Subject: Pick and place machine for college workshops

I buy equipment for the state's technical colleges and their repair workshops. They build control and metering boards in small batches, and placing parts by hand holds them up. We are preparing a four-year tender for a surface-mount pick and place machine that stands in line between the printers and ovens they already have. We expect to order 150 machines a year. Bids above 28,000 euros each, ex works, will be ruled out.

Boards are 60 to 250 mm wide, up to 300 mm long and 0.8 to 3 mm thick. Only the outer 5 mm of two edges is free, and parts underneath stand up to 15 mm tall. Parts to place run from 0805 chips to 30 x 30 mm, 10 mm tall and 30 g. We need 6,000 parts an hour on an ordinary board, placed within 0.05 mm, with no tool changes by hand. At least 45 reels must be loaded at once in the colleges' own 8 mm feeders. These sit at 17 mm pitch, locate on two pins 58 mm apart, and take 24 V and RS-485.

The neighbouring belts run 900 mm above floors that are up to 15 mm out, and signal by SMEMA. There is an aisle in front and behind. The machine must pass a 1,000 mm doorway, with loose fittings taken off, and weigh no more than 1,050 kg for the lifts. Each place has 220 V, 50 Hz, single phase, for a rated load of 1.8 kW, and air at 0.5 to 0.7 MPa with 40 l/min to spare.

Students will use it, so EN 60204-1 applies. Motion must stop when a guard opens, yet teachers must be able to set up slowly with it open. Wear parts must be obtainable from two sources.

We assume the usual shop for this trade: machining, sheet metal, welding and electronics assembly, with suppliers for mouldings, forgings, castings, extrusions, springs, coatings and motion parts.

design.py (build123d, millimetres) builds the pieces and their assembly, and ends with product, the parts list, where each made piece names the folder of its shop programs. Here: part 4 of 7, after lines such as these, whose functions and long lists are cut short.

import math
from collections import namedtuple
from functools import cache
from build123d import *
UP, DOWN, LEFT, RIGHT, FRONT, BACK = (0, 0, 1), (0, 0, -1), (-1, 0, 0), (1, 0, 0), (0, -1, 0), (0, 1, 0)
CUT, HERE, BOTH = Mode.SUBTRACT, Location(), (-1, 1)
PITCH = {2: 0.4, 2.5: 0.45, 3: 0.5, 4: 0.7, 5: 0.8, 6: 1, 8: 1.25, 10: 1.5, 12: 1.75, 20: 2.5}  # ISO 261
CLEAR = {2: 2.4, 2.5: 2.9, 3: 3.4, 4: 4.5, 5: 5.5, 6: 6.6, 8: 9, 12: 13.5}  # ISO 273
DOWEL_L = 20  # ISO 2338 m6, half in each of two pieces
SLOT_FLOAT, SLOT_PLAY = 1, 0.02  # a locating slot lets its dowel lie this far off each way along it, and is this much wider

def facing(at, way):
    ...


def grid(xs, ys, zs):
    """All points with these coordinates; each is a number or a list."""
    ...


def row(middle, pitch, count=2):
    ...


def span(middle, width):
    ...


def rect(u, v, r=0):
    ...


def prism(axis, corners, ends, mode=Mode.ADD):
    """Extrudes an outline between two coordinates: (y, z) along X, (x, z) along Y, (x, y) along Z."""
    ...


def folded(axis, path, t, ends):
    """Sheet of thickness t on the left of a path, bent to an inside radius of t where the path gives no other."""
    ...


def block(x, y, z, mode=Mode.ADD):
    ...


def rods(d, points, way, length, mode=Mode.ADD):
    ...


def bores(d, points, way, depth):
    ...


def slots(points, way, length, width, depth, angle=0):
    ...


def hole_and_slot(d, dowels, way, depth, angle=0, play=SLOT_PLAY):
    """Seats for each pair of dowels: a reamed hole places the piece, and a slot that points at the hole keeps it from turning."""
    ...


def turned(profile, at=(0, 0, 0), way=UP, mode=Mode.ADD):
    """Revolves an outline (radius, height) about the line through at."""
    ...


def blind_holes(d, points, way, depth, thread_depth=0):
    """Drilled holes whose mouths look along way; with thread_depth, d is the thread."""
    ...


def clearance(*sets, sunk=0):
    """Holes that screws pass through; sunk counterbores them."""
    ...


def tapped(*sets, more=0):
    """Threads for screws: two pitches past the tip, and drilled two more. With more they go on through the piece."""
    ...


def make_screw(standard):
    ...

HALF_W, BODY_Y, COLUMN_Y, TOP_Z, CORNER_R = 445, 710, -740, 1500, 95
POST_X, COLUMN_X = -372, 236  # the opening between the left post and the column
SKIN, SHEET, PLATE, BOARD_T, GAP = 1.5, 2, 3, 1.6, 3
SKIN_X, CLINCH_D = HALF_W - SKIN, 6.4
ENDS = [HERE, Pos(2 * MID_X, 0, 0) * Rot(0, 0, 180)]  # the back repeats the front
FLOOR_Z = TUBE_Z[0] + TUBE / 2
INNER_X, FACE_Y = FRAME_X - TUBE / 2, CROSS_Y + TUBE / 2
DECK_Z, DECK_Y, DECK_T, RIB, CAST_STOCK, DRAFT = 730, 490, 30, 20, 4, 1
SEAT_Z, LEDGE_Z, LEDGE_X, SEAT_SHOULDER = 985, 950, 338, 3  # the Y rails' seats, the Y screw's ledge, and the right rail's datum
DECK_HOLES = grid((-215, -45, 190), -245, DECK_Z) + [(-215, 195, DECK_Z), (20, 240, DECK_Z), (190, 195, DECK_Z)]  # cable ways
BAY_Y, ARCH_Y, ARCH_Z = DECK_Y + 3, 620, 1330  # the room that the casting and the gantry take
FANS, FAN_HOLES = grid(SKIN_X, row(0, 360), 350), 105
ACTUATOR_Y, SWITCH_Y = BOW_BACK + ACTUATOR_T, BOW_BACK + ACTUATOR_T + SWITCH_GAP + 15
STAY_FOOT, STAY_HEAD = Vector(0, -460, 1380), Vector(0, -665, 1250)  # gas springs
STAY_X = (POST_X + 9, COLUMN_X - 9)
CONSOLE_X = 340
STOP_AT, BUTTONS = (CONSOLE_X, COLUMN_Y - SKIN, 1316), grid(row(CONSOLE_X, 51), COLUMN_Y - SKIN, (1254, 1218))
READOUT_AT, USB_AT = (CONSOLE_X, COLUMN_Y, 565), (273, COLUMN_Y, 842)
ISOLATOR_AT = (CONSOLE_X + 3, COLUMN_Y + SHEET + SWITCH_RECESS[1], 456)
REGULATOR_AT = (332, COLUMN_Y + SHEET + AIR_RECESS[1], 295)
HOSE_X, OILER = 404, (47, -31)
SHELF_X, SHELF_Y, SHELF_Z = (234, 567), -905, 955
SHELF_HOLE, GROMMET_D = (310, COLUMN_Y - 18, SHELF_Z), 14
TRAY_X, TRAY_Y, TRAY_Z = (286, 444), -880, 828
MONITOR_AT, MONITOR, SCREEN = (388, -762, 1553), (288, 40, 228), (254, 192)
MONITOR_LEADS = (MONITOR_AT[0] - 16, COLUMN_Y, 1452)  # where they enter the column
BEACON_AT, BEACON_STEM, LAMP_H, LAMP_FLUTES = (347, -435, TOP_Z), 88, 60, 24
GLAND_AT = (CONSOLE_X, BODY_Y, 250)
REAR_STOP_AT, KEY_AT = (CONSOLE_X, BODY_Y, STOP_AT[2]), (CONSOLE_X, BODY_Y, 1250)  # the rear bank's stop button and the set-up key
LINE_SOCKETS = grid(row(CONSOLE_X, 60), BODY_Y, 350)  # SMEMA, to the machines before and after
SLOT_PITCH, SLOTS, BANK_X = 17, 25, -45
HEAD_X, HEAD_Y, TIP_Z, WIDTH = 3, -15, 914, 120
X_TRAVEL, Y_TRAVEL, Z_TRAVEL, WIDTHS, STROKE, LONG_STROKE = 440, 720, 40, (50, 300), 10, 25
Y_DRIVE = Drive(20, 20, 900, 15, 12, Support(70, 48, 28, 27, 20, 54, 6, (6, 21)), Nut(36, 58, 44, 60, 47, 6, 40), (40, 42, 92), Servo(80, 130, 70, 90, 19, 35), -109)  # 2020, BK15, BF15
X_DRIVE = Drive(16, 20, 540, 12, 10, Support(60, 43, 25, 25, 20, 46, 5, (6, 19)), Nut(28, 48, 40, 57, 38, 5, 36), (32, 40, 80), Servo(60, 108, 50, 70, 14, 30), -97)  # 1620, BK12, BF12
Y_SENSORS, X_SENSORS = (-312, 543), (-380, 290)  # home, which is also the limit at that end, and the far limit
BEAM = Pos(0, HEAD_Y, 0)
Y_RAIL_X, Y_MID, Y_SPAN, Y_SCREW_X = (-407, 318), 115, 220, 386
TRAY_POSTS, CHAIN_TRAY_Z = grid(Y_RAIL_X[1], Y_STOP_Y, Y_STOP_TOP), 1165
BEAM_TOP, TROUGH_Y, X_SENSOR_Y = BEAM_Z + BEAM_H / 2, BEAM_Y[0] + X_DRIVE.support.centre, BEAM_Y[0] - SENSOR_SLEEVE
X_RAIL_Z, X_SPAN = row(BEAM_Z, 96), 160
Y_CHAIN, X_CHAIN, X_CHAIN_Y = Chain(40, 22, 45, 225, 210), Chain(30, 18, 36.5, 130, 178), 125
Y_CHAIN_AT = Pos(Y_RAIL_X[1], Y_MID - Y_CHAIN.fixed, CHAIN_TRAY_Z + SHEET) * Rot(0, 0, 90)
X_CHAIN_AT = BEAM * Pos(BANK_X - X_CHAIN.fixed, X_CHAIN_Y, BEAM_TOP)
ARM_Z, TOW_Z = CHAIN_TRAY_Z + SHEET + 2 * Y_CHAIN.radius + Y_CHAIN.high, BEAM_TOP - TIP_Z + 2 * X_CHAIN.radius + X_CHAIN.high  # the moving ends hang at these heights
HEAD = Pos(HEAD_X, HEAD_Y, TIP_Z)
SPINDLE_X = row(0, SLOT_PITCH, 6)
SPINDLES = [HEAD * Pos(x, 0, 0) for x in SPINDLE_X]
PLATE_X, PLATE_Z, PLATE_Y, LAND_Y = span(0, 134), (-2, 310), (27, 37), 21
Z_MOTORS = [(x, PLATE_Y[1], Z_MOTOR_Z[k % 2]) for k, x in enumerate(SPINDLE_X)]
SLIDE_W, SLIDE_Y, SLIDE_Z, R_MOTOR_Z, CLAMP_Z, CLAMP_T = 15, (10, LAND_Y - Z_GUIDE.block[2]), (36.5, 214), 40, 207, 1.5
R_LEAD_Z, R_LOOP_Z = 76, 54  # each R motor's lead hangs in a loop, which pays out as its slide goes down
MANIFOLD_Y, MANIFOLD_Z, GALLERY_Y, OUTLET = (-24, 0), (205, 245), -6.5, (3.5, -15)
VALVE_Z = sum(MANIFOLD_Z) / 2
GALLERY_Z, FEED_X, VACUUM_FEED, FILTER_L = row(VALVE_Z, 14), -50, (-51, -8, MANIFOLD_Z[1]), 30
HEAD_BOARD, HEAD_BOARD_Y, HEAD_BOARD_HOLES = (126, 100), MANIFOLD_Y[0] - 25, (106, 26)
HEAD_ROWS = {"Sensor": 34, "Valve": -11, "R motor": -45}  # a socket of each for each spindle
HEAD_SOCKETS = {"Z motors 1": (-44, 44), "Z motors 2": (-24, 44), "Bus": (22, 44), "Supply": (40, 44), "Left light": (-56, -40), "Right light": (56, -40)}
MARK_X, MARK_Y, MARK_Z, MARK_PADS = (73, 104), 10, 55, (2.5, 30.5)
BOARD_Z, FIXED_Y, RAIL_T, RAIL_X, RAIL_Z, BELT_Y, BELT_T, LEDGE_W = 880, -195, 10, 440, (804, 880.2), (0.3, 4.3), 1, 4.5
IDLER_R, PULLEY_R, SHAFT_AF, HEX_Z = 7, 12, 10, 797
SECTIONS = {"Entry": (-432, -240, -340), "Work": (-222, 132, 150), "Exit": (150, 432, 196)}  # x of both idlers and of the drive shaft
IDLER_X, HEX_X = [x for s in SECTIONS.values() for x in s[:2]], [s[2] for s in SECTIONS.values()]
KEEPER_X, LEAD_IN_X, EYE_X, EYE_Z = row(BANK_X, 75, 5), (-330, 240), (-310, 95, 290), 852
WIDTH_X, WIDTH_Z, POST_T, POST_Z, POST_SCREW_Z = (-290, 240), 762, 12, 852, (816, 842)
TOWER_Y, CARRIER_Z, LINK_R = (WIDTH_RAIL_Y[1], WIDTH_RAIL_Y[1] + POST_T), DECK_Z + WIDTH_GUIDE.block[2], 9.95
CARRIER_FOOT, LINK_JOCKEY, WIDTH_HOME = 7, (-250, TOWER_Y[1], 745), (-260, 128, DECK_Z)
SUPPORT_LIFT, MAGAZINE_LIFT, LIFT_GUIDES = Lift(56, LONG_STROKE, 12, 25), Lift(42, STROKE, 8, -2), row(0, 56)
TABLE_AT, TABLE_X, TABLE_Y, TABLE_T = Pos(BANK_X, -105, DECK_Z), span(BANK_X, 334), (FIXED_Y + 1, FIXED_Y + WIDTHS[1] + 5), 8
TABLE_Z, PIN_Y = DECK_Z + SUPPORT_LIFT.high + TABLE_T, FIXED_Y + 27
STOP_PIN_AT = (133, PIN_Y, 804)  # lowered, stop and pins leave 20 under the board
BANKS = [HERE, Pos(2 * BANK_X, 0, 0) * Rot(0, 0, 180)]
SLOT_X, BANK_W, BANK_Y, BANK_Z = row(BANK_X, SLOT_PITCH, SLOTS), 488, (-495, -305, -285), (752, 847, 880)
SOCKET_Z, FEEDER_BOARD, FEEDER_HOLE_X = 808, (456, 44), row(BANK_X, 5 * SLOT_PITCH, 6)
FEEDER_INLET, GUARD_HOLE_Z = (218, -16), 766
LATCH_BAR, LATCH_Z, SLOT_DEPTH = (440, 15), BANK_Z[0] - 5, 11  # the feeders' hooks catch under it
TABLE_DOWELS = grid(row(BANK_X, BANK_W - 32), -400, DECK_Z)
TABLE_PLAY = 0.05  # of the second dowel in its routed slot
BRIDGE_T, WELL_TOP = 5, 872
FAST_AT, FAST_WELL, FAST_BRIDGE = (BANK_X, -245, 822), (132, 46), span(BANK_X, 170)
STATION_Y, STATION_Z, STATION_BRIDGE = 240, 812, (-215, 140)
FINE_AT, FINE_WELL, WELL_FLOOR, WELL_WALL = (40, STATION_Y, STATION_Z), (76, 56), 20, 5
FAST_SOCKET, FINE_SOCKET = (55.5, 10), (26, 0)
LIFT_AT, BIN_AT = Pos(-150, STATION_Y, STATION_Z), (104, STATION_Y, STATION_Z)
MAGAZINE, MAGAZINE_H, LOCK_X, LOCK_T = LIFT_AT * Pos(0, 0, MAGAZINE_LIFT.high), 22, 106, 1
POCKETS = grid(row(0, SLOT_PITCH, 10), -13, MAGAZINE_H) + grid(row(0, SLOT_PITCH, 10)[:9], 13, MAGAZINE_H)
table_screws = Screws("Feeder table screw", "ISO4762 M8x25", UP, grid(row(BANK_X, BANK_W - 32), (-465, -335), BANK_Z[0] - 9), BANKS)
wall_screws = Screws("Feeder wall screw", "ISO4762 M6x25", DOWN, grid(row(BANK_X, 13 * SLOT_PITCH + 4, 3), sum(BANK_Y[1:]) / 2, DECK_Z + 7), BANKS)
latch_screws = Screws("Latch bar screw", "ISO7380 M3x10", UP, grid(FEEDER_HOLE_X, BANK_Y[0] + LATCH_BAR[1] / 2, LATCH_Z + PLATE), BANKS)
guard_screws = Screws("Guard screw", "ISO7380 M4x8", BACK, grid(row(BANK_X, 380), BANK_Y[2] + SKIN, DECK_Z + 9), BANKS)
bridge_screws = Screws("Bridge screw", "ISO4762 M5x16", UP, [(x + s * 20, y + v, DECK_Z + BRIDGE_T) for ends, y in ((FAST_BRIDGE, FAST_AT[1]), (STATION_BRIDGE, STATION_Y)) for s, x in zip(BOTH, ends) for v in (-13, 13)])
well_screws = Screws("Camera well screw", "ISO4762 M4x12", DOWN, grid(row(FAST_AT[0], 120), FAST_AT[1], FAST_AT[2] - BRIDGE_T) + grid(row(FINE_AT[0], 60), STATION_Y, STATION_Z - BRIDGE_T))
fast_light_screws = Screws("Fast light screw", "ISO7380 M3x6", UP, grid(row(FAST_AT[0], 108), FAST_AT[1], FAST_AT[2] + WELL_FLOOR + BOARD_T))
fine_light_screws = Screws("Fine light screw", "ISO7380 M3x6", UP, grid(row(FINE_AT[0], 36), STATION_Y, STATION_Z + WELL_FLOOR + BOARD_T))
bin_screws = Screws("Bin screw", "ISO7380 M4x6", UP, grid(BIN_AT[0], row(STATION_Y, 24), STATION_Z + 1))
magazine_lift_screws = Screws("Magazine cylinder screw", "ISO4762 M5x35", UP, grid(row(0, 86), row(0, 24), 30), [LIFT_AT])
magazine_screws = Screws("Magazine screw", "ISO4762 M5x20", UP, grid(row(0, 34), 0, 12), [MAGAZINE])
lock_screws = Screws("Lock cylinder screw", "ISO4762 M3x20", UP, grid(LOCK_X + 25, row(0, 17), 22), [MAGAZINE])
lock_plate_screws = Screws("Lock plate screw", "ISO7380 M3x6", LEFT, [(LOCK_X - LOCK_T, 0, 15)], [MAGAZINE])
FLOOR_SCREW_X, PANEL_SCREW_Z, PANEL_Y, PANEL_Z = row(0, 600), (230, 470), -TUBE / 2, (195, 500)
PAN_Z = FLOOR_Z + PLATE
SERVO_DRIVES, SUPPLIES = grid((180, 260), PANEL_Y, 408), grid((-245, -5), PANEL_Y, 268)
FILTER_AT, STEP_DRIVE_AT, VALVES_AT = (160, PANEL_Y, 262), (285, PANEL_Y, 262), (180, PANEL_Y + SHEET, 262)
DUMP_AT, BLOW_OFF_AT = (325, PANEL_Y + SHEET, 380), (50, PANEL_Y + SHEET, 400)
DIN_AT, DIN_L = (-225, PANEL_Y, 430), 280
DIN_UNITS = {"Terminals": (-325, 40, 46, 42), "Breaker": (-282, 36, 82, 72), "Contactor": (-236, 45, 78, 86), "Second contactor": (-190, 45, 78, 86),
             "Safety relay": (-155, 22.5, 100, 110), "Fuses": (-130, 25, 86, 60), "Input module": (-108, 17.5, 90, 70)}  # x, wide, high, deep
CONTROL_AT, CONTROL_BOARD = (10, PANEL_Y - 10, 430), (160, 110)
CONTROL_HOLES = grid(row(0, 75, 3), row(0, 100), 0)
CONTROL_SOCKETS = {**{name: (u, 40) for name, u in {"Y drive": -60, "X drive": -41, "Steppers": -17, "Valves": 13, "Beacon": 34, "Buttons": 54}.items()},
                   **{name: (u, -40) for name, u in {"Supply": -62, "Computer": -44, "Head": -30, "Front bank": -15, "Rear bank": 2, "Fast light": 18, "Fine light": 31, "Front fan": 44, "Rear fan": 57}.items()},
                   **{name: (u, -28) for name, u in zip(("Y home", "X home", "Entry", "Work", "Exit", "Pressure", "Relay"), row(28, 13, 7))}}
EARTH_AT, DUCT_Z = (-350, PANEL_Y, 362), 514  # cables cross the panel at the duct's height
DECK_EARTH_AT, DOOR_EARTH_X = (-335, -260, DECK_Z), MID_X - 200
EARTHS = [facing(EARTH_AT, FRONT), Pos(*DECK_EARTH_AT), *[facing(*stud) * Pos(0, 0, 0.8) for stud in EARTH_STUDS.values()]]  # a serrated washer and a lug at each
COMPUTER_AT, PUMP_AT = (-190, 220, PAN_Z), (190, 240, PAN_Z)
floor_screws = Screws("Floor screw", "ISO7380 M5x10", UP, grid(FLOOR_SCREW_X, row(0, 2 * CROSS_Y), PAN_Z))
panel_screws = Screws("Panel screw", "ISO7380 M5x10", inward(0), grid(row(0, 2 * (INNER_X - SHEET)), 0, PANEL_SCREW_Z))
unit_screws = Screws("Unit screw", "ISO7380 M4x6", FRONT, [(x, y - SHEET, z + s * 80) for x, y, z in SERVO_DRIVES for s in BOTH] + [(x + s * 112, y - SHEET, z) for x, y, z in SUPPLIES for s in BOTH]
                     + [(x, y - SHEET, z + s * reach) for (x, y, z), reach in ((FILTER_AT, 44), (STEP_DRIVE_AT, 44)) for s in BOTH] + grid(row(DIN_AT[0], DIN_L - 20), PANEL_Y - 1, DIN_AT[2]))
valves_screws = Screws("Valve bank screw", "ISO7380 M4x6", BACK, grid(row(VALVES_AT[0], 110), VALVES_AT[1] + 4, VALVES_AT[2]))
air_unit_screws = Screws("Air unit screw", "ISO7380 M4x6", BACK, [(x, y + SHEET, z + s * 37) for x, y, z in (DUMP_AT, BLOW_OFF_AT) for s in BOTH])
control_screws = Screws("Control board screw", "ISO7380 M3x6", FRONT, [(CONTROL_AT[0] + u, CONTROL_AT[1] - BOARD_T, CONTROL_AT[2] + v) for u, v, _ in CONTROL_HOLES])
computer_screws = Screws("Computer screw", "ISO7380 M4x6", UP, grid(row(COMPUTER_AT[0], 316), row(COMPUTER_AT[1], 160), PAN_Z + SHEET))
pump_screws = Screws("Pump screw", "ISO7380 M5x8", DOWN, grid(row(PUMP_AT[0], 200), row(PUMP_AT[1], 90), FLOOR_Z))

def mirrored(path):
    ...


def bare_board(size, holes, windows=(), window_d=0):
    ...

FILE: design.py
# ---------------------------------------------------------------- feeder banks and stations


def make_feeder_table():
    front, wall, back = BANK_Y
    with BuildPart() as table:
        prism("Z", rect(span(BANK_X, BANK_W), (front, back), 2), (DECK_Z, BANK_Z[0]))
        slots(grid(SLOT_X, (front + wall) / 2, BANK_Z[0]), DOWN, wall - front - 12, 9, SLOT_DEPTH, 90)
        block(span(BANK_X, BANK_W), (front, front + LATCH_BAR[1]), (LATCH_Z, BANK_Z[0]), CUT)
        hole_and_slot(10, TABLE_DOWELS, UP, BANK_Z[0] - DECK_Z, play=TABLE_PLAY)
        clearance(table_screws, sunk=9)
        clearance(wall_screws, sunk=7)
        tapped(guard_screws, latch_screws)
    return table.part


def make_latch_bar():
    long, wide = LATCH_BAR
    with BuildPart() as bar:
        prism("Z", rect(span(BANK_X, long), (BANK_Y[0], BANK_Y[0] + wide), 2), (LATCH_Z, LATCH_Z + PLATE))
        clearance(latch_screws)
    return bar.part


def make_feeder_wall():
    _, front, back = BANK_Y
    with BuildPart() as wall:
        prism("Y", rect(span(BANK_X, BANK_W), BANK_Z[:2], 1), (front, back))
        slots(grid(SLOT_X, front, SOCKET_Z), BACK, 38, 9, back - front, 90)
        bores(7, grid(SLOT_X, front, row(SOCKET_Z, 58)), BACK, back - front)  # for the feeders' locating pins
        blind_holes(3, grid(FEEDER_HOLE_X, back, SOCKET_Z), BACK, 7.5, 6)
        tapped(wall_screws)
    return wall.part


def make_feeder_guard():
    back = BANK_Y[2]
    with BuildPart() as guard:
        folded("X", [(back, BANK_Z[2]), (back + 15, BANK_Z[2]), (back + 15, DECK_Z + 20), (back + SKIN, DECK_Z + 20), (back + SKIN, DECK_Z + 2)][::-1], SKIN, span(BANK_X, BANK_W - 12))
        clearance(guard_screws)
        bores(GROMMET_D, [(BANK_X + FEEDER_INLET[0], back + 10, GUARD_HOLE_Z)], BACK, 10)
    return guard.part


def make_feeder_board():
    return bare_board(FEEDER_BOARD, [(x - BANK_X, 0, 0) for x in FEEDER_HOLE_X])


def bridge(ends, y, wide, top):
    x0, x1 = ends
    folded("Y", [(x1 + 32, DECK_Z + BRIDGE_T), (x1, DECK_Z + BRIDGE_T), (x1, top), (x0, top), (x0, DECK_Z + BRIDGE_T), (x0 - 32, DECK_Z + BRIDGE_T)], BRIDGE_T, span(y, wide))
    clearance(bridge_screws, well_screws)


def make_fast_bridge():
    with BuildPart() as part:
        bridge(FAST_BRIDGE, FAST_AT[1], FAST_WELL[1], FAST_AT[2])
        slots([FAST_AT], DOWN, 5 * SLOT_PITCH + 18, 18, BRIDGE_T)
    return part.part

def make_station_bridge():
    with BuildPart() as part:
        bridge(STATION_BRIDGE, STATION_Y, FINE_WELL[1], STATION_Z)
        bores(26, [FINE_AT], DOWN, BRIDGE_T)
        tapped(bin_screws)
        with Locations(LIFT_AT):
            tapped(magazine_lift_screws)
    return part.part


def well(at, size, lenses, light_screws):
    """A black box, open upward, with the light on its floor and S-mount threads through it."""
    (x, y, z), (long, wide) = at, size
    prism("Z", rect(span(x, long), span(y, wide), 3), (z, WELL_TOP))
    prism("Z", rect(span(x, long - 2 * WELL_WALL), span(y, wide - 2 * WELL_WALL), 4.5), (z + WELL_FLOOR, WELL_TOP), CUT)
    block((x + long / 2 - WELL_WALL, x + long / 2), span(y, 10), (WELL_TOP - 14, WELL_TOP), CUT)  # the light's lead
    bores(12, lenses, UP, WELL_FLOOR)
    tapped(well_screws, light_screws)


def make_fast_well():
    with BuildPart() as part:
        well(FAST_AT, FAST_WELL, grid(row(FAST_AT[0], SLOT_PITCH, 6), *FAST_AT[1:]), fast_light_screws)
    return part.part


def make_fine_well():
    with BuildPart() as part:
        well(FINE_AT, FINE_WELL, [FINE_AT], fine_light_screws)
    return part.part


def make_fast_light():
    return bare_board([v - 2 * WELL_WALL - 2 for v in FAST_WELL], grid(row(0, 108), 0, 0), grid(SPINDLE_X, 0, 0), 11)


def make_fine_light():
    return bare_board([v - 2 * WELL_WALL - 2 for v in FINE_WELL], grid(row(0, 36), 0, 0), [(0, 0, 0)], 16)


def make_reject_bin():
    x, y, z = BIN_AT
    (x0, x1), (y0, y1), top = span(x, 44), span(y, 54), z + 30
    with BuildPart() as box:
        folded("Y", [(x0, top), (x0, z), (x1, z), (x1, top)], 1, (y0 + 2.3, y1 - 2.3))
        folded("X", [(y0, top), (y0, z), (y1, z), (y1, top)], 1, (x0 + 2.3, x1 - 2.3))
        clearance(bin_screws)
    return box.part


def make_magazine():
    with BuildPart() as magazine:
        prism("Z", rect((-92, 92), span(0, 54), 3), (0, MAGAZINE_H))
        prism("Z", rect((-92, LOCK_X + 42), span(0, 54), 3), (0, 8))  # carries the lock's cylinder
        bores(14.5, POCKETS, DOWN, 1.5)
        bores(7, POCKETS, DOWN, MAGAZINE_H)
        blind_holes(3, grid(row(0, 102), 0, MAGAZINE_H), UP, 8.5, 7)
        clearance(magazine_screws, sunk=10)
        tapped(lock_screws, more=3)
    return magazine.part


def make_lock_plate():
    """Drawn locked: a stroke toward -X brings its round openings over the pockets."""
    top = MAGAZINE_H + 0.1 + LOCK_T
    with BuildPart() as plate:
        folded("Y", [(LOCK_X, 10), (LOCK_X, top), (-86, top)], LOCK_T, span(0, 50))
        for y in {y for _, y, _ in POCKETS}:
            xs = [x for x, v, _ in POCKETS if v == y]
            slots([((xs[0] + xs[-1] + STROKE) / 2, y, top)], DOWN, xs[-1] - xs[0] + STROKE + 10.6, 10.6, LOCK_T)
        bores(14.6, [(x + STROKE, y, top) for x, y, _ in POCKETS], DOWN, LOCK_T)
        slots(grid(row(STROKE / 2, 102), 0, top), DOWN, STROKE + 5.2, 4.2, LOCK_T)
        clearance(lock_plate_screws)
    return plate.part


def make_shoulder_screw(d, shoulder):
    with BuildPart() as screw:
        turned([(0, -5), (d / 2, -5), (d / 2, 0), (d / 2 + 0.5, 0), (d / 2 + 0.5, shoulder), (d + 0.5, shoulder), (d + 0.5, shoulder + 2), (0, shoulder + 2)])
    return screw.part


# ---------------------------------------------------------------- cabinet


def make_floor_pan():
    x = INNER_X - 3
    with BuildPart() as pan:
        folded("Y", [(-x, FLOOR_Z + 18), (-x, FLOOR_Z), (x, FLOOR_Z), (x, FLOOR_Z + 18)], PLATE, span(0, 2 * FACE_Y - 12))
        clearance(floor_screws, pump_screws)
        tapped(computer_screws)
    return pan.part


def make_panel():
    with BuildPart() as panel:
        folded("Z", [(-INNER_X, 18), (-INNER_X, PANEL_Y), (INNER_X, PANEL_Y), (INNER_X, 18)], SHEET, PANEL_Z)
        slots(grid((-60, 110), PANEL_Y, 345), BACK, 90, 26, SHEET)  # cable ways
        clearance(panel_screws)
        tapped(unit_screws, valves_screws, air_unit_screws)
        bores(CLINCH_D, [EARTH_AT], BACK, SHEET)
        bores(3, [(p.position.X, PANEL_Y, p.position.Z) for p in control_screws.places], BACK, SHEET)
    return panel.part


def housed(size, holes):
    """A unit that stands on z = 0, on a base plate with screw holes."""
    prism("Z", rect(span(0, size[0]), span(0, size[1]), 2), (0, size[2]))
    block(span(0, max(size[0] - 4, 2 * holes[-1][0] + 12)), span(0, max(size[1] - 4, 2 * holes[-1][1] + 12)), (0, SHEET))
    bores(CLEAR[4], holes, UP, SHEET)


def make_servo_drive():
    with BuildPart() as drive:
        housed((55, 148, 170), grid(0, row(0, 160), 0))
        with Locations(*grid(-22, row(0, 12, 11), 80)):
            Box(12, 6, 130, mode=CUT)  # the heat sink's fins
        block((-22, -8), (-64, 30), (170, 182))  # power terminals
        block((8, 20), (-64, 10), (170, 180))  # encoder and command sockets
    return drive.part


def make_supply():
    with BuildPart() as supply:
        housed((212, 115, 30), grid(row(0, 224), 0, 0))
        bores(56, [(55, 0, 30)], DOWN, 2)  # its fan
        block((-104, -90), span(0, 88), (30, 38))  # terminals
    return supply.part


def make_filter():
    with BuildPart() as part:
        housed((52, 74, 36), grid(0, row(0, 88), 0))
    return part.part


def make_step_drive():
    with BuildPart() as drive:
        housed((140, 76, 40), grid(0, row(0, 88), 0))
        with Locations(*grid(row(0, 32, 4), 26, 45)):
            Box(24, 10, 10)
    return drive.part


def make_valve_bank():
    with BuildPart() as bank:
        block(span(0, 122), span(0, 40), (0, 4))
        block(span(0, 96), span(0, 40), (0, 22))
        with Locations(*grid(row(0, 19, 5), 12, 36)):
            Box(15, 70, 28)
        bores(CLEAR[4], grid(row(0, 110), 0, 0), UP, 4)
    return bank.part


def make_dump_valve():
    with BuildPart() as valve:
        housed((40, 60, 45), grid(0, row(0, 74), 0))
        rods(16, [(-20, 0, 25)], LEFT, 30)  # the exhaust's silencer
    return valve.part


def make_blow_off_regulator():
    with BuildPart() as regulator:
        housed((40, 56, 36), grid(0, row(0, 74), 0))
        rods(26, [(0, 0, 36)], UP, 30)  # its knob
    return regulator.part


def din_section(play=0):
    """Top-hat rail, EN 60715 35 x 7.5."""
    half = [(13.5 + play, -play), (13.5 + play, 6.5 - play), (17.5 + play, 6.5 - play), (17.5 + play, 7.5 + play)]
    return half + mirrored(half)


def make_din_rail():
    with BuildPart() as rail:
        prism("X", din_section(), span(0, DIN_L))
        block(span(0, DIN_L), span(0, 25), (1, 7.5), CUT)
        bores(CLEAR[4], grid(row(0, DIN_L - 20), 0, 0), UP, 1)
    return rail.part


def make_din_unit(name):
    _, wide, high, deep = DIN_UNITS[name]
    half = [(high / 2, 3), (high / 2, 0.7 * deep), (0.28 * high, 0.7 * deep), (0.28 * high, deep)]
    with BuildPart() as unit:
        prism("X", half + mirrored(half), span(0, wide))
        prism("X", din_section(), span(0, wide), CUT)
    return unit.part


def make_control_board():
    return bare_board(CONTROL_BOARD, CONTROL_HOLES)


def make_computer():
    with BuildPart() as computer:
        housed((300, 240, 130), grid(row(0, 316), row(0, 160), 0))
        with Locations(*grid(row(0, 16, 17), 0, 130)):
            Box(8, 240, 16, mode=CUT)
    return computer.part


def make_pump():
    """Two rocking-piston heads on one motor, on four rubber feet."""
    feet = grid(row(0, 200), row(0, 90), 0)
    with BuildPart() as pump:
        rods(108, [(-125, 0, 80)], RIGHT, 250)
        rods(24, feet, UP, 58)
        for x in row(0, 164):
            prism("Z", rect(span(x, 86), span(0, 92), 8), (80, 196))
        rods(14, grid(-45, row(0, 44), 182), RIGHT, 90)
        rods(34, [(120, 22, 180)], RIGHT, 42)  # the silencer
        bores(5, feet, UP, 8)
    return pump.part


def make_fan():
    with BuildPart() as fan:
        prism("Z", rect(span(0, 120), span(0, 120), 6), (0, 25))
        bores(114, [(0, 0, 0)], UP, 25)
        rods(44, [(0, 0, 0)], UP, 23)
        with PolarLocations(39, 7):
            with Locations(Pos(0, 0, 13) * Rot(35, 0, 0)):
                Box(38, 22, 1.5)
        bores(4, grid(row(0, FAN_HOLES), row(0, FAN_HOLES), 0), UP, 25)
    return fan.part


def make_clinch_nut():
    """Its knurled shank ends flush with the sheet's face, at z = 0."""
    with BuildPart() as nut:
        turned([(2.5, 0), (CLINCH_D / 2 + 0.02, 0), (CLINCH_D / 2 + 0.02, -SHEET), (4.5, -SHEET), (4.5, -SHEET - 3), (2.5, -SHEET - 3)])
    return nut.part


def make_grommet(sheet):
    r = GROMMET_D / 2
    with BuildPart() as grommet:
        turned([(4.5, -2), (r + 1, -2), (r + 1, 0), (r, 0), (r, sheet), (r + 2, sheet), (r + 2, sheet + 2, 1), (4.5, sheet + 2)])
    return grommet.part


def make_earth_stud():
    with BuildPart() as stud:
        turned([(0, 0), (6.5, 0), (6.5, 0.8), (2.5, 0.8), (2.5, 10), (0, 10)])
    return stud.part


def make_lug():
    with BuildPart() as lug:
        prism("Z", rect((-5, 18), span(0, 10), 4.9), (0, 0.8))
        rods(4, [(9, 0, 2.2)], RIGHT, 8)
        bores(5.3, [(0, 0, 0)], UP, 0.8)
    return lug.part


def make_gland():
    with BuildPart() as gland:
        turned([(5, -12), (11, -12), (11, 0), (14, 0), (14, 6), (12, 6), (12, 22, 5), (5, 22)])
    return gland.part


# ---------------------------------------------------------------- cables and hoses but for those on the column's face

POWER, SIGNAL, HOSE, EARTH = "black rubber", "grey rubber", "#3f8fd0 plastic", "#7fb31e plastic"


def lead(d, finish, *way, on="frame"):
    """A cable through the corners of its way, bent to three diameters or to a corner's fourth number. A name in the way changes the body."""
    corners = []
    for entry in way:
        if isinstance(entry, str):
            on = entry
        elif not corners or (Vector(entry[:3]) - corners[-1][1]).length > 1:
            corners.append((on, Vector(entry[:3]), entry[3] if len(entry) > 3 else 3 * d))
    legs = [b[1] - a[1] for a, b in zip(corners, corners[1:])]
    through = [[*corners[0][:2], legs[0].normalized()]]
    for (body, corner, radius), before, after in zip(corners[1:], legs, legs[1:]):
        room = min(leg.length * (0.95 if leg in (legs[0], legs[-1]) else 0.49) for leg in (before, after))
        reach = min(radius * math.tan(math.radians(before.get_angle(after)) / 2), room)
        through += [[body, corner + leg.normalized() * s * reach, leg.normalized()] for leg, s in ((before, -1), (after, 1))][reach < 0.1:]
    return {"d": d, "finish": finish, "through": through + [[*corners[-1][:2], legs[-1].normalized()]]}


def within_frame(frame, *corners):
    return [(*(frame * Pos(*corner[:3])).position, *corner[3:]) for corner in corners]


def on_panel(unit, u, v, out):
    return unit[0] + u, unit[1] - out, unit[2] + v


def socket(name):
    return on_panel(CONTROL_AT, *CONTROL_SOCKETS[name], BOARD_T)


def din(name, side, u=0):
    x, _, high, deep = DIN_UNITS[name]
    return on_panel((x, *DIN_AT[1:]), u, side * 0.39 * high, 0.7 * deep)


def fuse(k):
    return din("Fuses", -1, 3 * k - 10.5)


def supply(k, v):
    return on_panel(SUPPLIES[k], -97, v, 38)


def servo(k, power, v):
    return on_panel(SERVO_DRIVES[k], -15, v, 182) if power else on_panel(SERVO_DRIVES[k], 14, v, 180)


def port(k):
    """One of the computer's sockets; they face the panel's back."""
    return COMPUTER_AT[0] - 125 + 36 * (k % 8), COMPUTER_AT[1] - 120, PAN_Z + 30 + 45 * (k // 8)


def valve_port(k, side):
    return VALVES_AT[0] + 19 * (k - 2), VALVES_AT[1] + 50, VALVES_AT[2] + 9 * side


def jumper(d, a, b, y, finish=POWER):
    return lead(d, finish, a, (a[0], y, a[2]), (b[0], y, a[2]), (b[0], y, b[2]), b)


def ducted(x, y, terminal, layer):
    """Over the panel, and down in front of a terminal at y = layer."""
    return (x, y, DUCT_Z), (x, layer, DUCT_Z), (terminal[0], layer, DUCT_Z), (terminal[0], layer, terminal[2]), terminal


def to_socket(x, y, name):
    return ducted(x, y, socket(name), -75 - 4 * list(CONTROL_SOCKETS).index(name))


def to_port(x, y, k):
    return ducted(x, y, port(k), 80 - 3 * k)


def to_valve(x, y, k, side):
    return ducted(x, y, valve_port(k, side), 62 - 14 * side)


def to_fuse(x, y, k):
    return ducted(x, y, fuse(k), -160 - 5 * k)


def to_module(x, y, k):
    return ducted(x, y, din("Input module", BOTH[k % 2], 5 * (k // 2) - 5), -118 - 4 * k)


def to_earth(x, y):
    return ducted(x, y, din("Terminals", 1, -5), -100)


def from_lug(k):
    return within_frame(EARTHS[k], (17, 0, 2.8), (30, 0, 2.8), (30, 0, 20))


def earth_leads():
    """From each stud to the earth terminal; the roof's goes by way of the right upper cover."""
    lanes = {2: (-300, -313), 3: (-378.5, -600), 4: (378.5, -600), 5: (-378.5, -600), 6: (378.5, -600), 8: (DOOR_EARTH_X + 30, -380), 9: (DOOR_EARTH_X + 30, 380)}
    return [lead(3, EARTH, *from_lug(7), (210, -340, ARCH_Z - 12), (423, -340, ARCH_Z - 12), (423, -600, ARCH_Z - 12), *from_lug(6)[::-1]),
            *[lead(3, EARTH, *from_lug(k), (x, y, EARTHS[k].position.Z), *to_earth(x, y)) for k, (x, y) in lanes.items()]]


def cabinet_leads():
    x, y, z = ISOLATOR_AT
    pump, fans = (PUMP_AT[0], PUMP_AT[1] - 54, PAN_Z + 80), [(SKIN_X - 12, v, w + 60) for _, v, w in FANS]
    dump_coil = (DUMP_AT[0], DUMP_AT[1] + 25, DUMP_AT[2] + 30)
    return [
        lead(9, POWER, (x - 3, BODY_Y + 30, GLAND_AT[2]), (x - 3, 640, GLAND_AT[2]), (x + 20, 640, DUCT_Z), (x + 20, -520, DUCT_Z), (x + 6, -570, z), (x + 6, y + 50, z)),
        lead(9, POWER, (x - 6, y + 50, z), (x - 6, -570, z), *ducted(x + 5, -520, din("Breaker", 1), -290)),
        jumper(8, din("Breaker", -1), on_panel(FILTER_AT, 0, -25, 36), -300), jumper(8, din("Terminals", -1, 10), on_panel(FILTER_AT, 0, 25, 36), -280),
        jumper(7, din("Terminals", 1, 10), din("Contactor", 1), -170), jumper(6, din("Terminals", -1, -10), supply(0, 35), -120),
        jumper(7, din("Contactor", -1), din("Second contactor", 1), -135), jumper(6, din("Second contactor", -1, -10), supply(1, 35), -160),
        *[jumper(7, din("Second contactor", -1, 10 * k), servo(k, True, 20), -255 - 10 * k) for k in (0, 1)],
        lead(7, POWER, *ducted(port(0)[0], 50, din("Terminals", 1, -12), -110)[::-1], (port(0)[0], 50, port(0)[2]), port(0)),
        lead(7, POWER, pump, (pump[0], 130, pump[2]), *ducted(pump[0], 130, din("Terminals", 1), -130)),
        jumper(4, din("Terminals", -1), on_panel(EARTH_AT, 14, 0, 4), -90, EARTH),
        *[jumper(8, supply(k, 0), din("Fuses", 1, 6 * s), -190 - 10 * k) for k, s in enumerate(BOTH)],
        jumper(5, fuse(0), socket("Supply"), -150), jumper(4, fuse(1), din("Safety relay", -1), -175), jumper(4, fuse(2), din("Input module", -1), -112), jumper(6, fuse(7), on_panel(STEP_DRIVE_AT, -45, -26, 40), -228),
        *[jumper(4, din("Safety relay", 1, -6), din(name, 1, 16), -150, SIGNAL) for name in ("Contactor", "Second contactor")], jumper(3, din("Safety relay", -1, 6), socket("Relay"), -152, SIGNAL),
        lead(3, POWER, dump_coil, *ducted(*dump_coil[:2], din("Safety relay", 1, -3), -156)), jumper(3, din("Input module", 1), socket("Head"), -112, SIGNAL),
        *[lead(5, SIGNAL, (u, BODY_Y - 20, w), (u, BODY_Y - 50, w), *to_module(u, BODY_Y - 50, k)) for k, (u, _, w) in enumerate(LINE_SOCKETS)],
        *[jumper(5, socket(name), servo(k, False, 0), -235 - 8 * k, SIGNAL) for k, name in enumerate(("X drive", "Y drive"))],
        lead(6, SIGNAL, *ducted(330, -100, socket("Steppers"), -100)[::-1], (330, -100, STEP_DRIVE_AT[2] - 26), on_panel(STEP_DRIVE_AT, 45, -26, 40)),
        lead(5, SIGNAL, valve_port(0, -4), (valve_port(0, 0)[0], 95, valve_port(0, -4)[2]), *to_socket(valve_port(0, 0)[0], 95, "Valves")),
        lead(4, SIGNAL, port(1), (port(1)[0], 60, port(1)[2]), *to_socket(port(1)[0], 60, "Computer")),
        *[lead(3, POWER, fan, (*fan[:2], 470), (374, fan[1], 470), *to_socket(374, fan[1], name)) for fan, name in zip(fans, ("Front fan", "Rear fan"))],
    ]


def column_leads():
    def down(start, x, y):
        """From the back of a fitting, down the inside of the column."""
        return start, (start[0], y, start[2]), (x, y, start[2] - 40)

    backs = [(x, y + 34, z) for x, y, z in BUTTONS]
    x, y, z = MONITOR_LEADS[0], MONITOR_AT[1] - 13, MONITOR_AT[2] - MONITOR[2] / 2 - 8
    usb, readout, elbow = (USB_AT[0], COLUMN_Y - 24), (CONSOLE_X, COLUMN_Y + 28), (HOSE_X, REGULATOR_AT[1] - 30)
    inlet = (VALVES_AT[0] + 48, VALVES_AT[1] + 12, VALVES_AT[2])
    supply_in, supply_out, tap = ((DUMP_AT[0] + u, DUMP_AT[1] + 45, DUMP_AT[2] + v) for u, v in ((0, 14), (0, -14), (13, 22)))
    blow_off, behind = (BLOW_OFF_AT[0] + 20, BLOW_OFF_AT[1] + 18, BLOW_OFF_AT[2]), 75
    return [
        lead(5, SIGNAL, *down((CONSOLE_X, STOP_AT[1] + 50, STOP_AT[2]), 300, -660), *ducted(300, -660, din("Safety relay", 1, 6), -180)),
        *[lead(3, SIGNAL, a, (a[0], a[1] + 18, a[2]), (b[0], b[1] + 18, b[2]), b) for a, b in ((backs[2], backs[3]), (backs[3], backs[1]), (backs[2], backs[0]))],
        lead(4, SIGNAL, *down(backs[1], 292, -670), *to_socket(292, -670, "Buttons")),
        lead(4, SIGNAL, (*BEACON_AT[:2], TOP_Z + BEACON_STEM), (*BEACON_AT[:2], 1450), (284, -660, 1450), *to_socket(284, -660, "Beacon")),
        *[lead(d, POWER, (x + u, y, z), (x + u, y, z - 14), (x + u - 6, y + 22, z - 14), (x + u - 6, y + 22, MONITOR_LEADS[2]), *down((x + u - 6, COLUMN_Y + 5, MONITOR_LEADS[2]), lane, -680), *home)
          for d, u, lane, home in ((5, -8, 276, to_port(276, -680, 2)), (4, 8, 268, to_fuse(268, -680, 3)))],
        lead(5, SIGNAL, *down((USB_AT[0], COLUMN_Y + 22, USB_AT[2]), 260, -680), *to_port(260, -680, 3)),
        lead(3, WHITE_PLASTIC, (SHELF_HOLE[0], SHELF_Y + 133, SHELF_Z + 18), (*SHELF_HOLE[:2], SHELF_Z + 18), (*SHELF_HOLE[:2], 915), (usb[0], -795, 885), (usb[0], -795, USB_AT[2] + 15), (*usb, USB_AT[2] + 15)),
        lead(3, WHITE_PLASTIC, (378, TRAY_Y + 120, TRAY_Z + 12), (378, COLUMN_Y - 8, TRAY_Z + 12), (350, COLUMN_Y - 8, 905), (315, -775, 905), (300, -800, 860), (usb[0], -800, USB_AT[2]), (*usb, USB_AT[2])),
        lead(3, SIGNAL, (*readout, READOUT_AT[2] + 6), (CONSOLE_X, -620, READOUT_AT[2] + 6), (324, -620, 540), *to_socket(324, -620, "Pressure")),
        lead(4, HOSE, (*readout, READOUT_AT[2] - 6), (CONSOLE_X, -640, READOUT_AT[2] - 6), (332, -640, 535), *ducted(332, -640, tap, 50)),
        lead(8, "black plastic", (*elbow, REGULATOR_AT[2] + 36), (*elbow, 440), (372, -600, DUCT_Z - 8), (372, behind, DUCT_Z - 8), (supply_in[0], behind, 450), (supply_in[0], behind, supply_in[2]), supply_in),
        lead(8, "black plastic", supply_out, (supply_out[0], behind, supply_out[2]), (supply_out[0], behind, inlet[2]), (280, *inlet[1:]), inlet),
        lead(4, HOSE, valve_port(4, 1), (valve_port(4, 1)[0], 45, valve_port(4, 1)[2]), (95, 45, valve_port(4, 1)[2]), (95, 45, blow_off[2] - 25), (95, *blow_off[1:]), blow_off),
        *[lead(d, SIGNAL, (CONSOLE_X, BODY_Y - long, at[2]), (CONSOLE_X, 640, at[2]), (x, 664, at[2] - 40), *ducted(x, 664, din("Safety relay", 1, u), -205 - u))
          for d, at, long, x, u in ((5, REAR_STOP_AT, 50, 362, 6), (4, KEY_AT, 45, 354, 0))],
        *[lead(4, SIGNAL, (COLUMN_X - 8, s * (SWITCH_Y + 15), 1090), (COLUMN_X - 8, turn, 1090), (252, turn, 1090), (252, s * -670, 1090), *ducted(252, s * -670, din("Safety relay", 1), -200 + 5 * s))
          for s, turn in ((1, 15 - BAY_Y), (-1, ARCH_Y - 12))],
    ]


def deck_leads():
    low, taken = DECK_Z + 16, [0] * len(DECK_HOLES)

    def through(hole, home, *end):
        """Over the deck to the next free place in one of its holes, and on to the cabinet."""
        taken[hole] += 1
        x, y = (v + 9 * f(taken[hole] * math.tau / 11) for v, f in zip(DECK_HOLES[hole], (math.cos, math.sin)))
        return (x, y, low), *home(x, y, *end)

    def to_stepper(x, y, k):
        return ducted(x, y, on_panel(STEP_DRIVE_AT, 32 * k - 48, 26, 50), -225 - 6 * k)

    def drop(start, x, y):
        return start, (x, y, start[2]), (x, y, low)

    inlet, plug_y, (lift_x, _, lift_z) = BANK_X + FEEDER_INLET[0], TOWER_Y[1] + 42.5, LIFT_AT.position
    fast, fine = ((at[0] + u, at[1] + v, at[2] + WELL_FLOOR + BOARD_T) for at, (u, v) in ((FAST_AT, FAST_SOCKET), (FINE_AT, FINE_SOCKET)))
    stop_x, stop_z = STOP_PIN_AT[0] + 7, STOP_PIN_AT[2]

    def bank(k, u):
        """From a feeder board's inlet, through its guard."""
        x, y = inlet + u, BANK_Y[2] + 3.5
        return within_frame(BANKS[k], (x, y + 2.5, SOCKET_Z + FEEDER_INLET[1]), (x, y, SOCKET_Z - 24), (x, y, GUARD_HOLE_Z), (x, -255, GUARD_HOLE_Z), *[(x, -200, low + 8)] * k)

    return [
        *[lead(5, POWER, (x, plug_y, HEX_Z - 3), (x, plug_y, low + 4), *through(hole, to_stepper, k)) for k, (x, hole) in enumerate(zip(HEX_X, (3, 5, 5)))],
        lead(5, POWER, (WIDTH_X[1] - 28.5, -255, WIDTH_Z), (194, -255, WIDTH_Z), *through(2, to_stepper, 3)),
        *[lead(3, SIGNAL, *drop((x + math.copysign(10, to - x), FIXED_Y + 11, EYE_Z), to, FIXED_Y + 11), (to, -232, low), *through(hole, to_socket, name)) for x, to, hole, name in zip(EYE_X, (-235, 128, 173), (0, 2, 2), SECTIONS)],
        lead(3, SIGNAL, (WIDTH_HOME[0] + 10, WIDTH_HOME[1], DECK_Z + 7), (-230, WIDTH_HOME[1], DECK_Z + 7), (-225, 150, 757), (-225, 178, 757), *through(3, to_module, 2)),
        lead(3, SIGNAL, (BANK_X - 50, TABLE_AT.position.Y, low), (-215, TABLE_AT.position.Y, low), *through(0, to_module, 3)),
        lead(3, SIGNAL, *drop((stop_x, PIN_Y + 9, stop_z + 38), 186, PIN_Y + 9), (186, -228, low + 3), *through(2, to_module, 4)),
        lead(3, SIGNAL, *drop((lift_x - 30, STATION_Y - 20, lift_z + 14), lift_x - 30, 200), *through(3, to_module, 5)),
        lead(3, EARTH, *from_lug(1), *through(0, to_earth)),
        *[lead(4.5, POWER, *bank(k, -1.8), *through(2 + k, to_fuse, 4 + k)) for k in (0, 1)],
        *[lead(3, SIGNAL, *bank(k, 2.4), *through(2 + k, to_socket, name)) for k, name in enumerate(("Front bank", "Rear bank"))],
        *[lead(3.5, SIGNAL, (x, FAST_AT[1], FAST_AT[2] - 44), (x, FAST_AT[1], low + 12), *through(1, to_port, 4 + k)) for k, x in enumerate(row(FAST_AT[0], SLOT_PITCH, 6))],
        lead(3.5, SIGNAL, (*FINE_AT[:2], STATION_Z - 44), (*FINE_AT[:2], low + 4), *through(4, to_port, 10)),
        lead(3, POWER, fast, (*fast[:2], 855), *drop((FAST_AT[0] + 58, FAST_AT[1], WELL_TOP - 7), 85, FAST_AT[1]), *through(2, to_socket, "Fast light")),
        lead(3, POWER, fine, (*fine[:2], WELL_TOP - 7), *drop((84, STATION_Y, WELL_TOP - 7), 84, 205), *through(4, to_socket, "Fine light")),
        *[lead(4, HOSE, (BANK_X + 12 * s, TABLE_AT.position.Y - 28, DECK_Z + 14), (BANK_X + 12 * s, -215, DECK_Z + 14), *through(1, to_valve, 0, s)) for s in BOTH],
        *[lead(4, HOSE, *drop((stop_x, PIN_Y - 4, stop_z + 38 + 5 * s), 179 + 3 * s, PIN_Y - 4), (179 + 3 * s, -228, low + 3), *through(2, to_valve, 1, s)) for s in BOTH],
        *[lead(4, HOSE, *drop((lift_x + 12 * s, STATION_Y - 28, lift_z + 14), lift_x + 12 * s, 192), *through(3, to_valve, 2, s)) for s in BOTH],
        *[lead(4, HOSE, (x, STATION_Y - 12, lift_z + MAGAZINE_LIFT.high + 15), (x, 200, lift_z + MAGAZINE_LIFT.high + 15), "frame", (x, 185, 820), (x, 200, low), *through(4, to_valve, 3, s), on="magazine")
          for s, x in zip(BOTH, row(lift_x + LOCK_X + 25, 18))],
    ]


def rolled(chain, at, across, up, fixed, moving):
    """A lane in a carrier, from its fixed end to its moving one."""
    r, low, high = chain.radius - up, chain.high / 2 + up, 2 * chain.radius + chain.high / 2 - up
    return [fixed, *within_frame(at, (chain.fixed, across, low), (-r, across, low, r), (-r, across, high, r)), moving, *within_frame(at, (chain.moving, across, high))]

def gantry_leads():
    def up_to_beam(home, across, up):
        """Up the back of the column, along the tray and through the Y carrier."""
        x, y = Y_RAIL_X[1] - across, 682 - 1.2 * up
        return *home(x, y)[::-1], (x, y, CHAIN_TRAY_Z + SHEET + Y_CHAIN.high / 2 + up), *rolled(Y_CHAIN, Y_CHAIN_AT, across, up, "frame", "beam")

    def up_to_head(home, y_lane, x_lane, *end):
        """On along the beam's top, through the X carrier and over the head plate. A lane is (across, up) in its carrier."""
        (across, up), x, z = x_lane, Y_RAIL_X[1] - y_lane[0], ARM_Z - Y_CHAIN.high / 2 - y_lane[1]
        top = TOW_Z - X_CHAIN.high / 2 - up
        return (*up_to_beam(home, *y_lane), *within_frame(BEAM, (x, 190 + across, z), (225, 190 + across, z), (150, X_CHAIN_Y + across, BEAM_TOP + X_CHAIN.high / 2 + up)),
                *rolled(X_CHAIN, X_CHAIN_AT, across, up, "beam", "head"), *within_frame(HEAD, (52 + across, X_CHAIN_Y + across, top), (52 + across, 40, top + 2), *end))

    def to_board(name):
        u, v = HEAD_SOCKETS[name]
        return (u, -68, 322), (u, -68, VALVE_Z + v), (u, HEAD_BOARD_Y - BOARD_T, VALVE_Z + v)

    def to_servo(k, power):
        return lambda x, y: ducted(x, y, servo(k, power, -45), -245 - 12 * k - 30 * power)

    def to_limit(k):
        return lambda x, y: ducted(x, y, servo(k, False, -22), -222 - 4 * k)

    def to_pump(x, y):
        return (x, y, DUCT_Z), (x, vacuum[1], DUCT_Z), (*vacuum[:2], DUCT_Z), vacuum

    def to_blow_off(x, y):
        u, v, w = BLOW_OFF_AT[0] - 20, BLOW_OFF_AT[1] + 18, BLOW_OFF_AT[2]
        return (x, y, DUCT_Z), (x, 40, DUCT_Z), (u - 20, 40, DUCT_Z), (u - 20, 40, w), (u - 20, v, w), (u, v, w)

    (y_home, y_limit), (x_home, x_limit), eye_y, eye_top = Y_SENSORS, X_SENSORS, X_SENSOR_Y - 7, X_RAIL_Z[1] + 10
    camera, vacuum = sum(MARK_X) / 2, (PUMP_AT[0] - 82, PUMP_AT[1], PAN_Z + 196)
    y_plugs, x_plugs = ([(motor * Pos(0, drive.motor.side / 2 + 12, z)).position for z in (-45, 14 - drive.motor.long)] for motor, drive in ((Y_MOTOR, Y_DRIVE), (X_MOTOR, X_DRIVE)))
    behind = HEAD_Y + 200
    return [
        *[lead(d, finish, tuple(p), (p.X, p.Y, p.Z + 45), (x, p.Y, p.Z + 45), (x, p.Y - 70, 900), *to_servo(1, power)(x, p.Y - 70)) for p, d, finish, power, x in zip(y_plugs, (8, 6), (POWER, SIGNAL), (True, False), (308, 316))],
        lead(3, SIGNAL, (Y_SCREW_X + 10, y_home, LEDGE_Z + 7), (435, y_home, LEDGE_Z + 7), (435, -600, LEDGE_Z + 7), (340, -600, 800), *to_socket(340, -600, "Y home")),
        lead(3, SIGNAL, (Y_SCREW_X + 10, y_limit, LEDGE_Z + 7), (435, y_limit, LEDGE_Z + 7), (435, 670, LEDGE_Z + 7), (376, 670, 800), *to_limit(1)(376, 670)),
        *[lead(d, finish, *up_to_beam(to_servo(0, power), across, 4.5), (Y_RAIL_X[1] - across, behind + 10, ARM_Z - 15.5), (p.X, behind + 10, 1190), (p.X, p.Y - 50, 1190), (p.X, p.Y - 50, p.Z), tuple(p))
          for p, d, finish, power, across in zip(x_plugs, (7, 5), (POWER, SIGNAL), (True, False), (-5, -13))],
        lead(3, SIGNAL, *up_to_beam(lambda x, y: to_socket(x, y, "X home"), -9, -4.5), (Y_RAIL_X[1] + 9, behind - 25, ARM_Z - 6.5),
             *within_frame(BEAM, (225, 175, ARM_Z - 2), (150, 148, BEAM_TOP + 3), (x_home, 148, BEAM_TOP + 3), (x_home, eye_y, BEAM_TOP + 12), (x_home, eye_y, eye_top))),
        lead(3, SIGNAL, *up_to_beam(to_limit(0), -14, -4.5), (Y_RAIL_X[1] + 14, behind - 25, ARM_Z - 6.5), *within_frame(BEAM, (x_limit + 0.7, 175, 1215), (x_limit + 0.7, eye_y, 1215), (x_limit + 0.7, eye_y, eye_top))),
        lead(7, POWER, *up_to_head(lambda x, y: to_fuse(x, y, 6), (4, 4.5), (-0.5, 0), *to_board("Supply"))),
        lead(4, SIGNAL, *up_to_head(lambda x, y: to_socket(x, y, "Head"), (2, -4.5), (5.5, 2.6), *to_board("Bus"))),
        *[lead(4, SIGNAL, *up_to_head(lambda x, y: to_port(x, y, 11 + k), (7 + 5 * k, -4.5), (10.5, 2.6 * s), (s * camera, MARK_Y, 330), (s * camera, MARK_Y, MARK_Z + 44))) for k, s in enumerate(BOTH)],
        lead(8, HOSE, *up_to_head(to_pump, (13, 4.5), (-8.5, 0), (*VACUUM_FEED[:2], 324), (*VACUUM_FEED[:2], MANIFOLD_Z[1] + 4))),
        lead(4, HOSE, *up_to_head(to_blow_off, (-3, -4.5), (5.5, -2.6), (-59, -32, 336), (-62, -32, 160), (FEED_X, GALLERY_Y, 160), (FEED_X, GALLERY_Y, MANIFOLD_Z[0] - 3))),
    ]


def head_leads():
    face, front, plugs = HEAD_BOARD_Y - BOARD_T, -65, [(x, y + 58.5, z) for x, y, z in Z_MOTORS]

    def from_socket(u, v):
        return (u, face, VALVE_Z + v), (u, front, VALVE_Z + v)

    ways = []
    for n, (first, *others) in enumerate((plugs[:3], plugs[:2:-1]), 1):
        u, v = HEAD_SOCKETS[f"Z motors {n}"]
        ways.append((5, POWER, *from_socket(u, v), (u, front, 316), (first[0], front + 14, 316), (*first[:2], 316), (*first[:2], first[2] + 3)))
        ways += [(4, POWER, *[tuple(Vector(p) + (Vector(q) - Vector(p)).normalized() * 4) for p, q in ((a, b), (b, a))]) for a, b in zip([first, *others], others)]
    for s, side in zip(BOTH, ("Left light", "Right light")):
        u, x, z = HEAD_SOCKETS[side][0], s * sum(MARK_X) / 2, PLATE_Z[0] + 9.5
        ways.append((2.5, POWER, *from_socket(*HEAD_SOCKETS[side]), (u, front, 108), (x + 14 * s, 0, 108), (x + 14 * s, 48, 90), (x, 48, z + 20), (x, 48, z), (x, MARK_Y + 11.9, z)))
    leads = [lead(d, finish, *within_frame(HEAD, *way), on="head") for d, finish, *way in ways]
    for n, at in enumerate(SPINDLES, 1):
        sensor, valve, motor = (from_socket(0, v) for v in HEAD_ROWS.values())
        leads += [lead(2.5, SIGNAL, *within_frame(at, *sensor, (OUTLET[0], front, 288), (*OUTLET, 288), (*OUTLET, MANIFOLD_Z[1] + 20)), on="head"),
                  lead(2.5, POWER, *within_frame(at, *valve, (5, front, 160), (0, -34, 160), (0, -34, MANIFOLD_Z[0] - 28)), on="head"),
                  lead(2.5, POWER, *within_frame(at, *motor, (-4, front, 140)), f"slide {n}", *within_frame(at, (-4, -58, R_LOOP_Z, 15), (0, -24, R_LOOP_Z, 10), (0, -24, R_LEAD_Z), (0, -8, R_LEAD_Z)), on="head"),
                  lead(4, HOSE, *within_frame(at, (*OUTLET, MANIFOLD_Z[0] - FILTER_L + 9), (*OUTLET, 158), (5, -50, 142)), f"slide {n}", *within_frame(at, (5, -40, 122), (0, 0, 130), (0, 0, R_MOTOR_Z + 61)), on="head")]
    return leads


# ---------------------------------------------------------------- ways of listing


def copies(shape, places):
    return [(place if isinstance(place, Location) else Pos(*place)) * shape for place in places]


def fitted(screws):
    return copies(make_screw(screws.standard), [frame * place for frame in screws.frames for place in screws.places])


def at_ends(places, frames=ENDS):
    return [frame * place for frame in frames for place in places]


def all_facing(points, way):
    return [facing(point, way) for point in points]


def each(name, count, first=1, step=1):
    return [f"{name}-{first + k * step}" for k in range(count)]


def names(*sets, frame=None):
    """The copies of these screws, in one of their frames or in all."""
    return [name for s in sets for name in (each(s.name, len(s.places) * len(s.frames)) if frame is None else each(s.name, len(s.places), frame * len(s.places) + 1))]


def put(names, way, travel):
    return {"put": [names] if isinstance(names, str) else names, "from": list(way), "travel": travel}


def led_in(names, *moves):
    """Put in along several straight moves, listed from its place outward."""
    return {"put": [names] if isinstance(names, str) else names, "path": [list(move) for move in moves]}


def group(name, steps, way, travel):
    return [{"group": name, "steps": steps}, put("@" + name, way, travel)]


def screw_in(*sets, frame=None):
    """A step for each way from which these screws come."""
    steps = []
    for s in sets:
        ways = [tuple(round(v) for v in Plane(f * p).z_dir) for f in (s.frames if frame is None else [s.frames[frame]]) for p in s.places]
        steps += [put([n for n, w in zip(names(s, frame=frame), ways) if w == way], way, s.length + 10) for way in dict.fromkeys(ways)]
    return steps


def threads(shape, d, male=False, pitch=None, within=(-1e3, 1e3)):
    """The holes or shanks of that diameter in a bought part, between two heights, as threads."""
    found = []
    for face in shape.faces().filter_by(GeomType.CYLINDER):
        if abs(2 * face.radius - d) < 1e-3 and face.is_circular_convex == male and within[0] < face.center().Z < within[1]:
            axis = face.axis_of_rotation
            along = [(edge.position_at(k / 8) - axis.position).dot(axis.direction) for edge in face.edges() for k in range(8)]
            found.append({"male": male, "d": d, "pitch": pitch or PITCH[d], "from": axis.position + axis.direction * min(along), "to": axis.position + axis.direction * max(along)})
    return found


def dowelled(d, dowels, into, play=SLOT_PLAY):
    """The tolerances of a piece on two dowels: its seat, the hole and one flank of the slot are the datums, and the other flank is held close."""
    hole, slot, into = *map(Vector, dowels), Vector(into)
    flank, inside = (slot - hole).normalized().cross(into) * (d + play) / 2, into * DOWEL_L / 4
    return {"general": "ISO 2768-mK", "datums": [(hole + slot) / 2, hole + inside, slot + inside - flank], "features": [{"at": slot + inside + flank, "place": play}]}


def made(folder, material, finish):
    return {"folder": folder, "material": material, "finish": finish}


def bought(name, finish, grams, material="steel", threads=()):
    return {"bought": name, "finish": finish, "grams": grams, "material": material, "threads": list(threads)}


STEEL, DC01, ZINC_SHEET, ALLOY, STAINLESS = "mild steel S235", "steel DC01", "galvanised steel DX51D", "aluminium 6061-T6", "stainless steel 304"
WHITE, GREY, BLACK, ANODISED, SILVER = "#e4e4e4 paint", "#c9cacb paint", "#1c1c1e paint", "#202124 anodised", "aluminium"
BLACK_PLASTIC, WHITE_PLASTIC = "#18181a plastic", "#f0f0f0 plastic"
STAYS = at_ends([Plane(STAY_FOOT + (x, 0, 0), x_dir=way, z_dir=STAY_HEAD - STAY_FOOT).location for x, way in zip(STAY_X, (RIGHT, LEFT))])
STAY_FEET = at_ends([facing(STAY_FOOT + (x, 0, 0), way) for x, way in ((POST_X, RIGHT), (COLUMN_X, LEFT))])
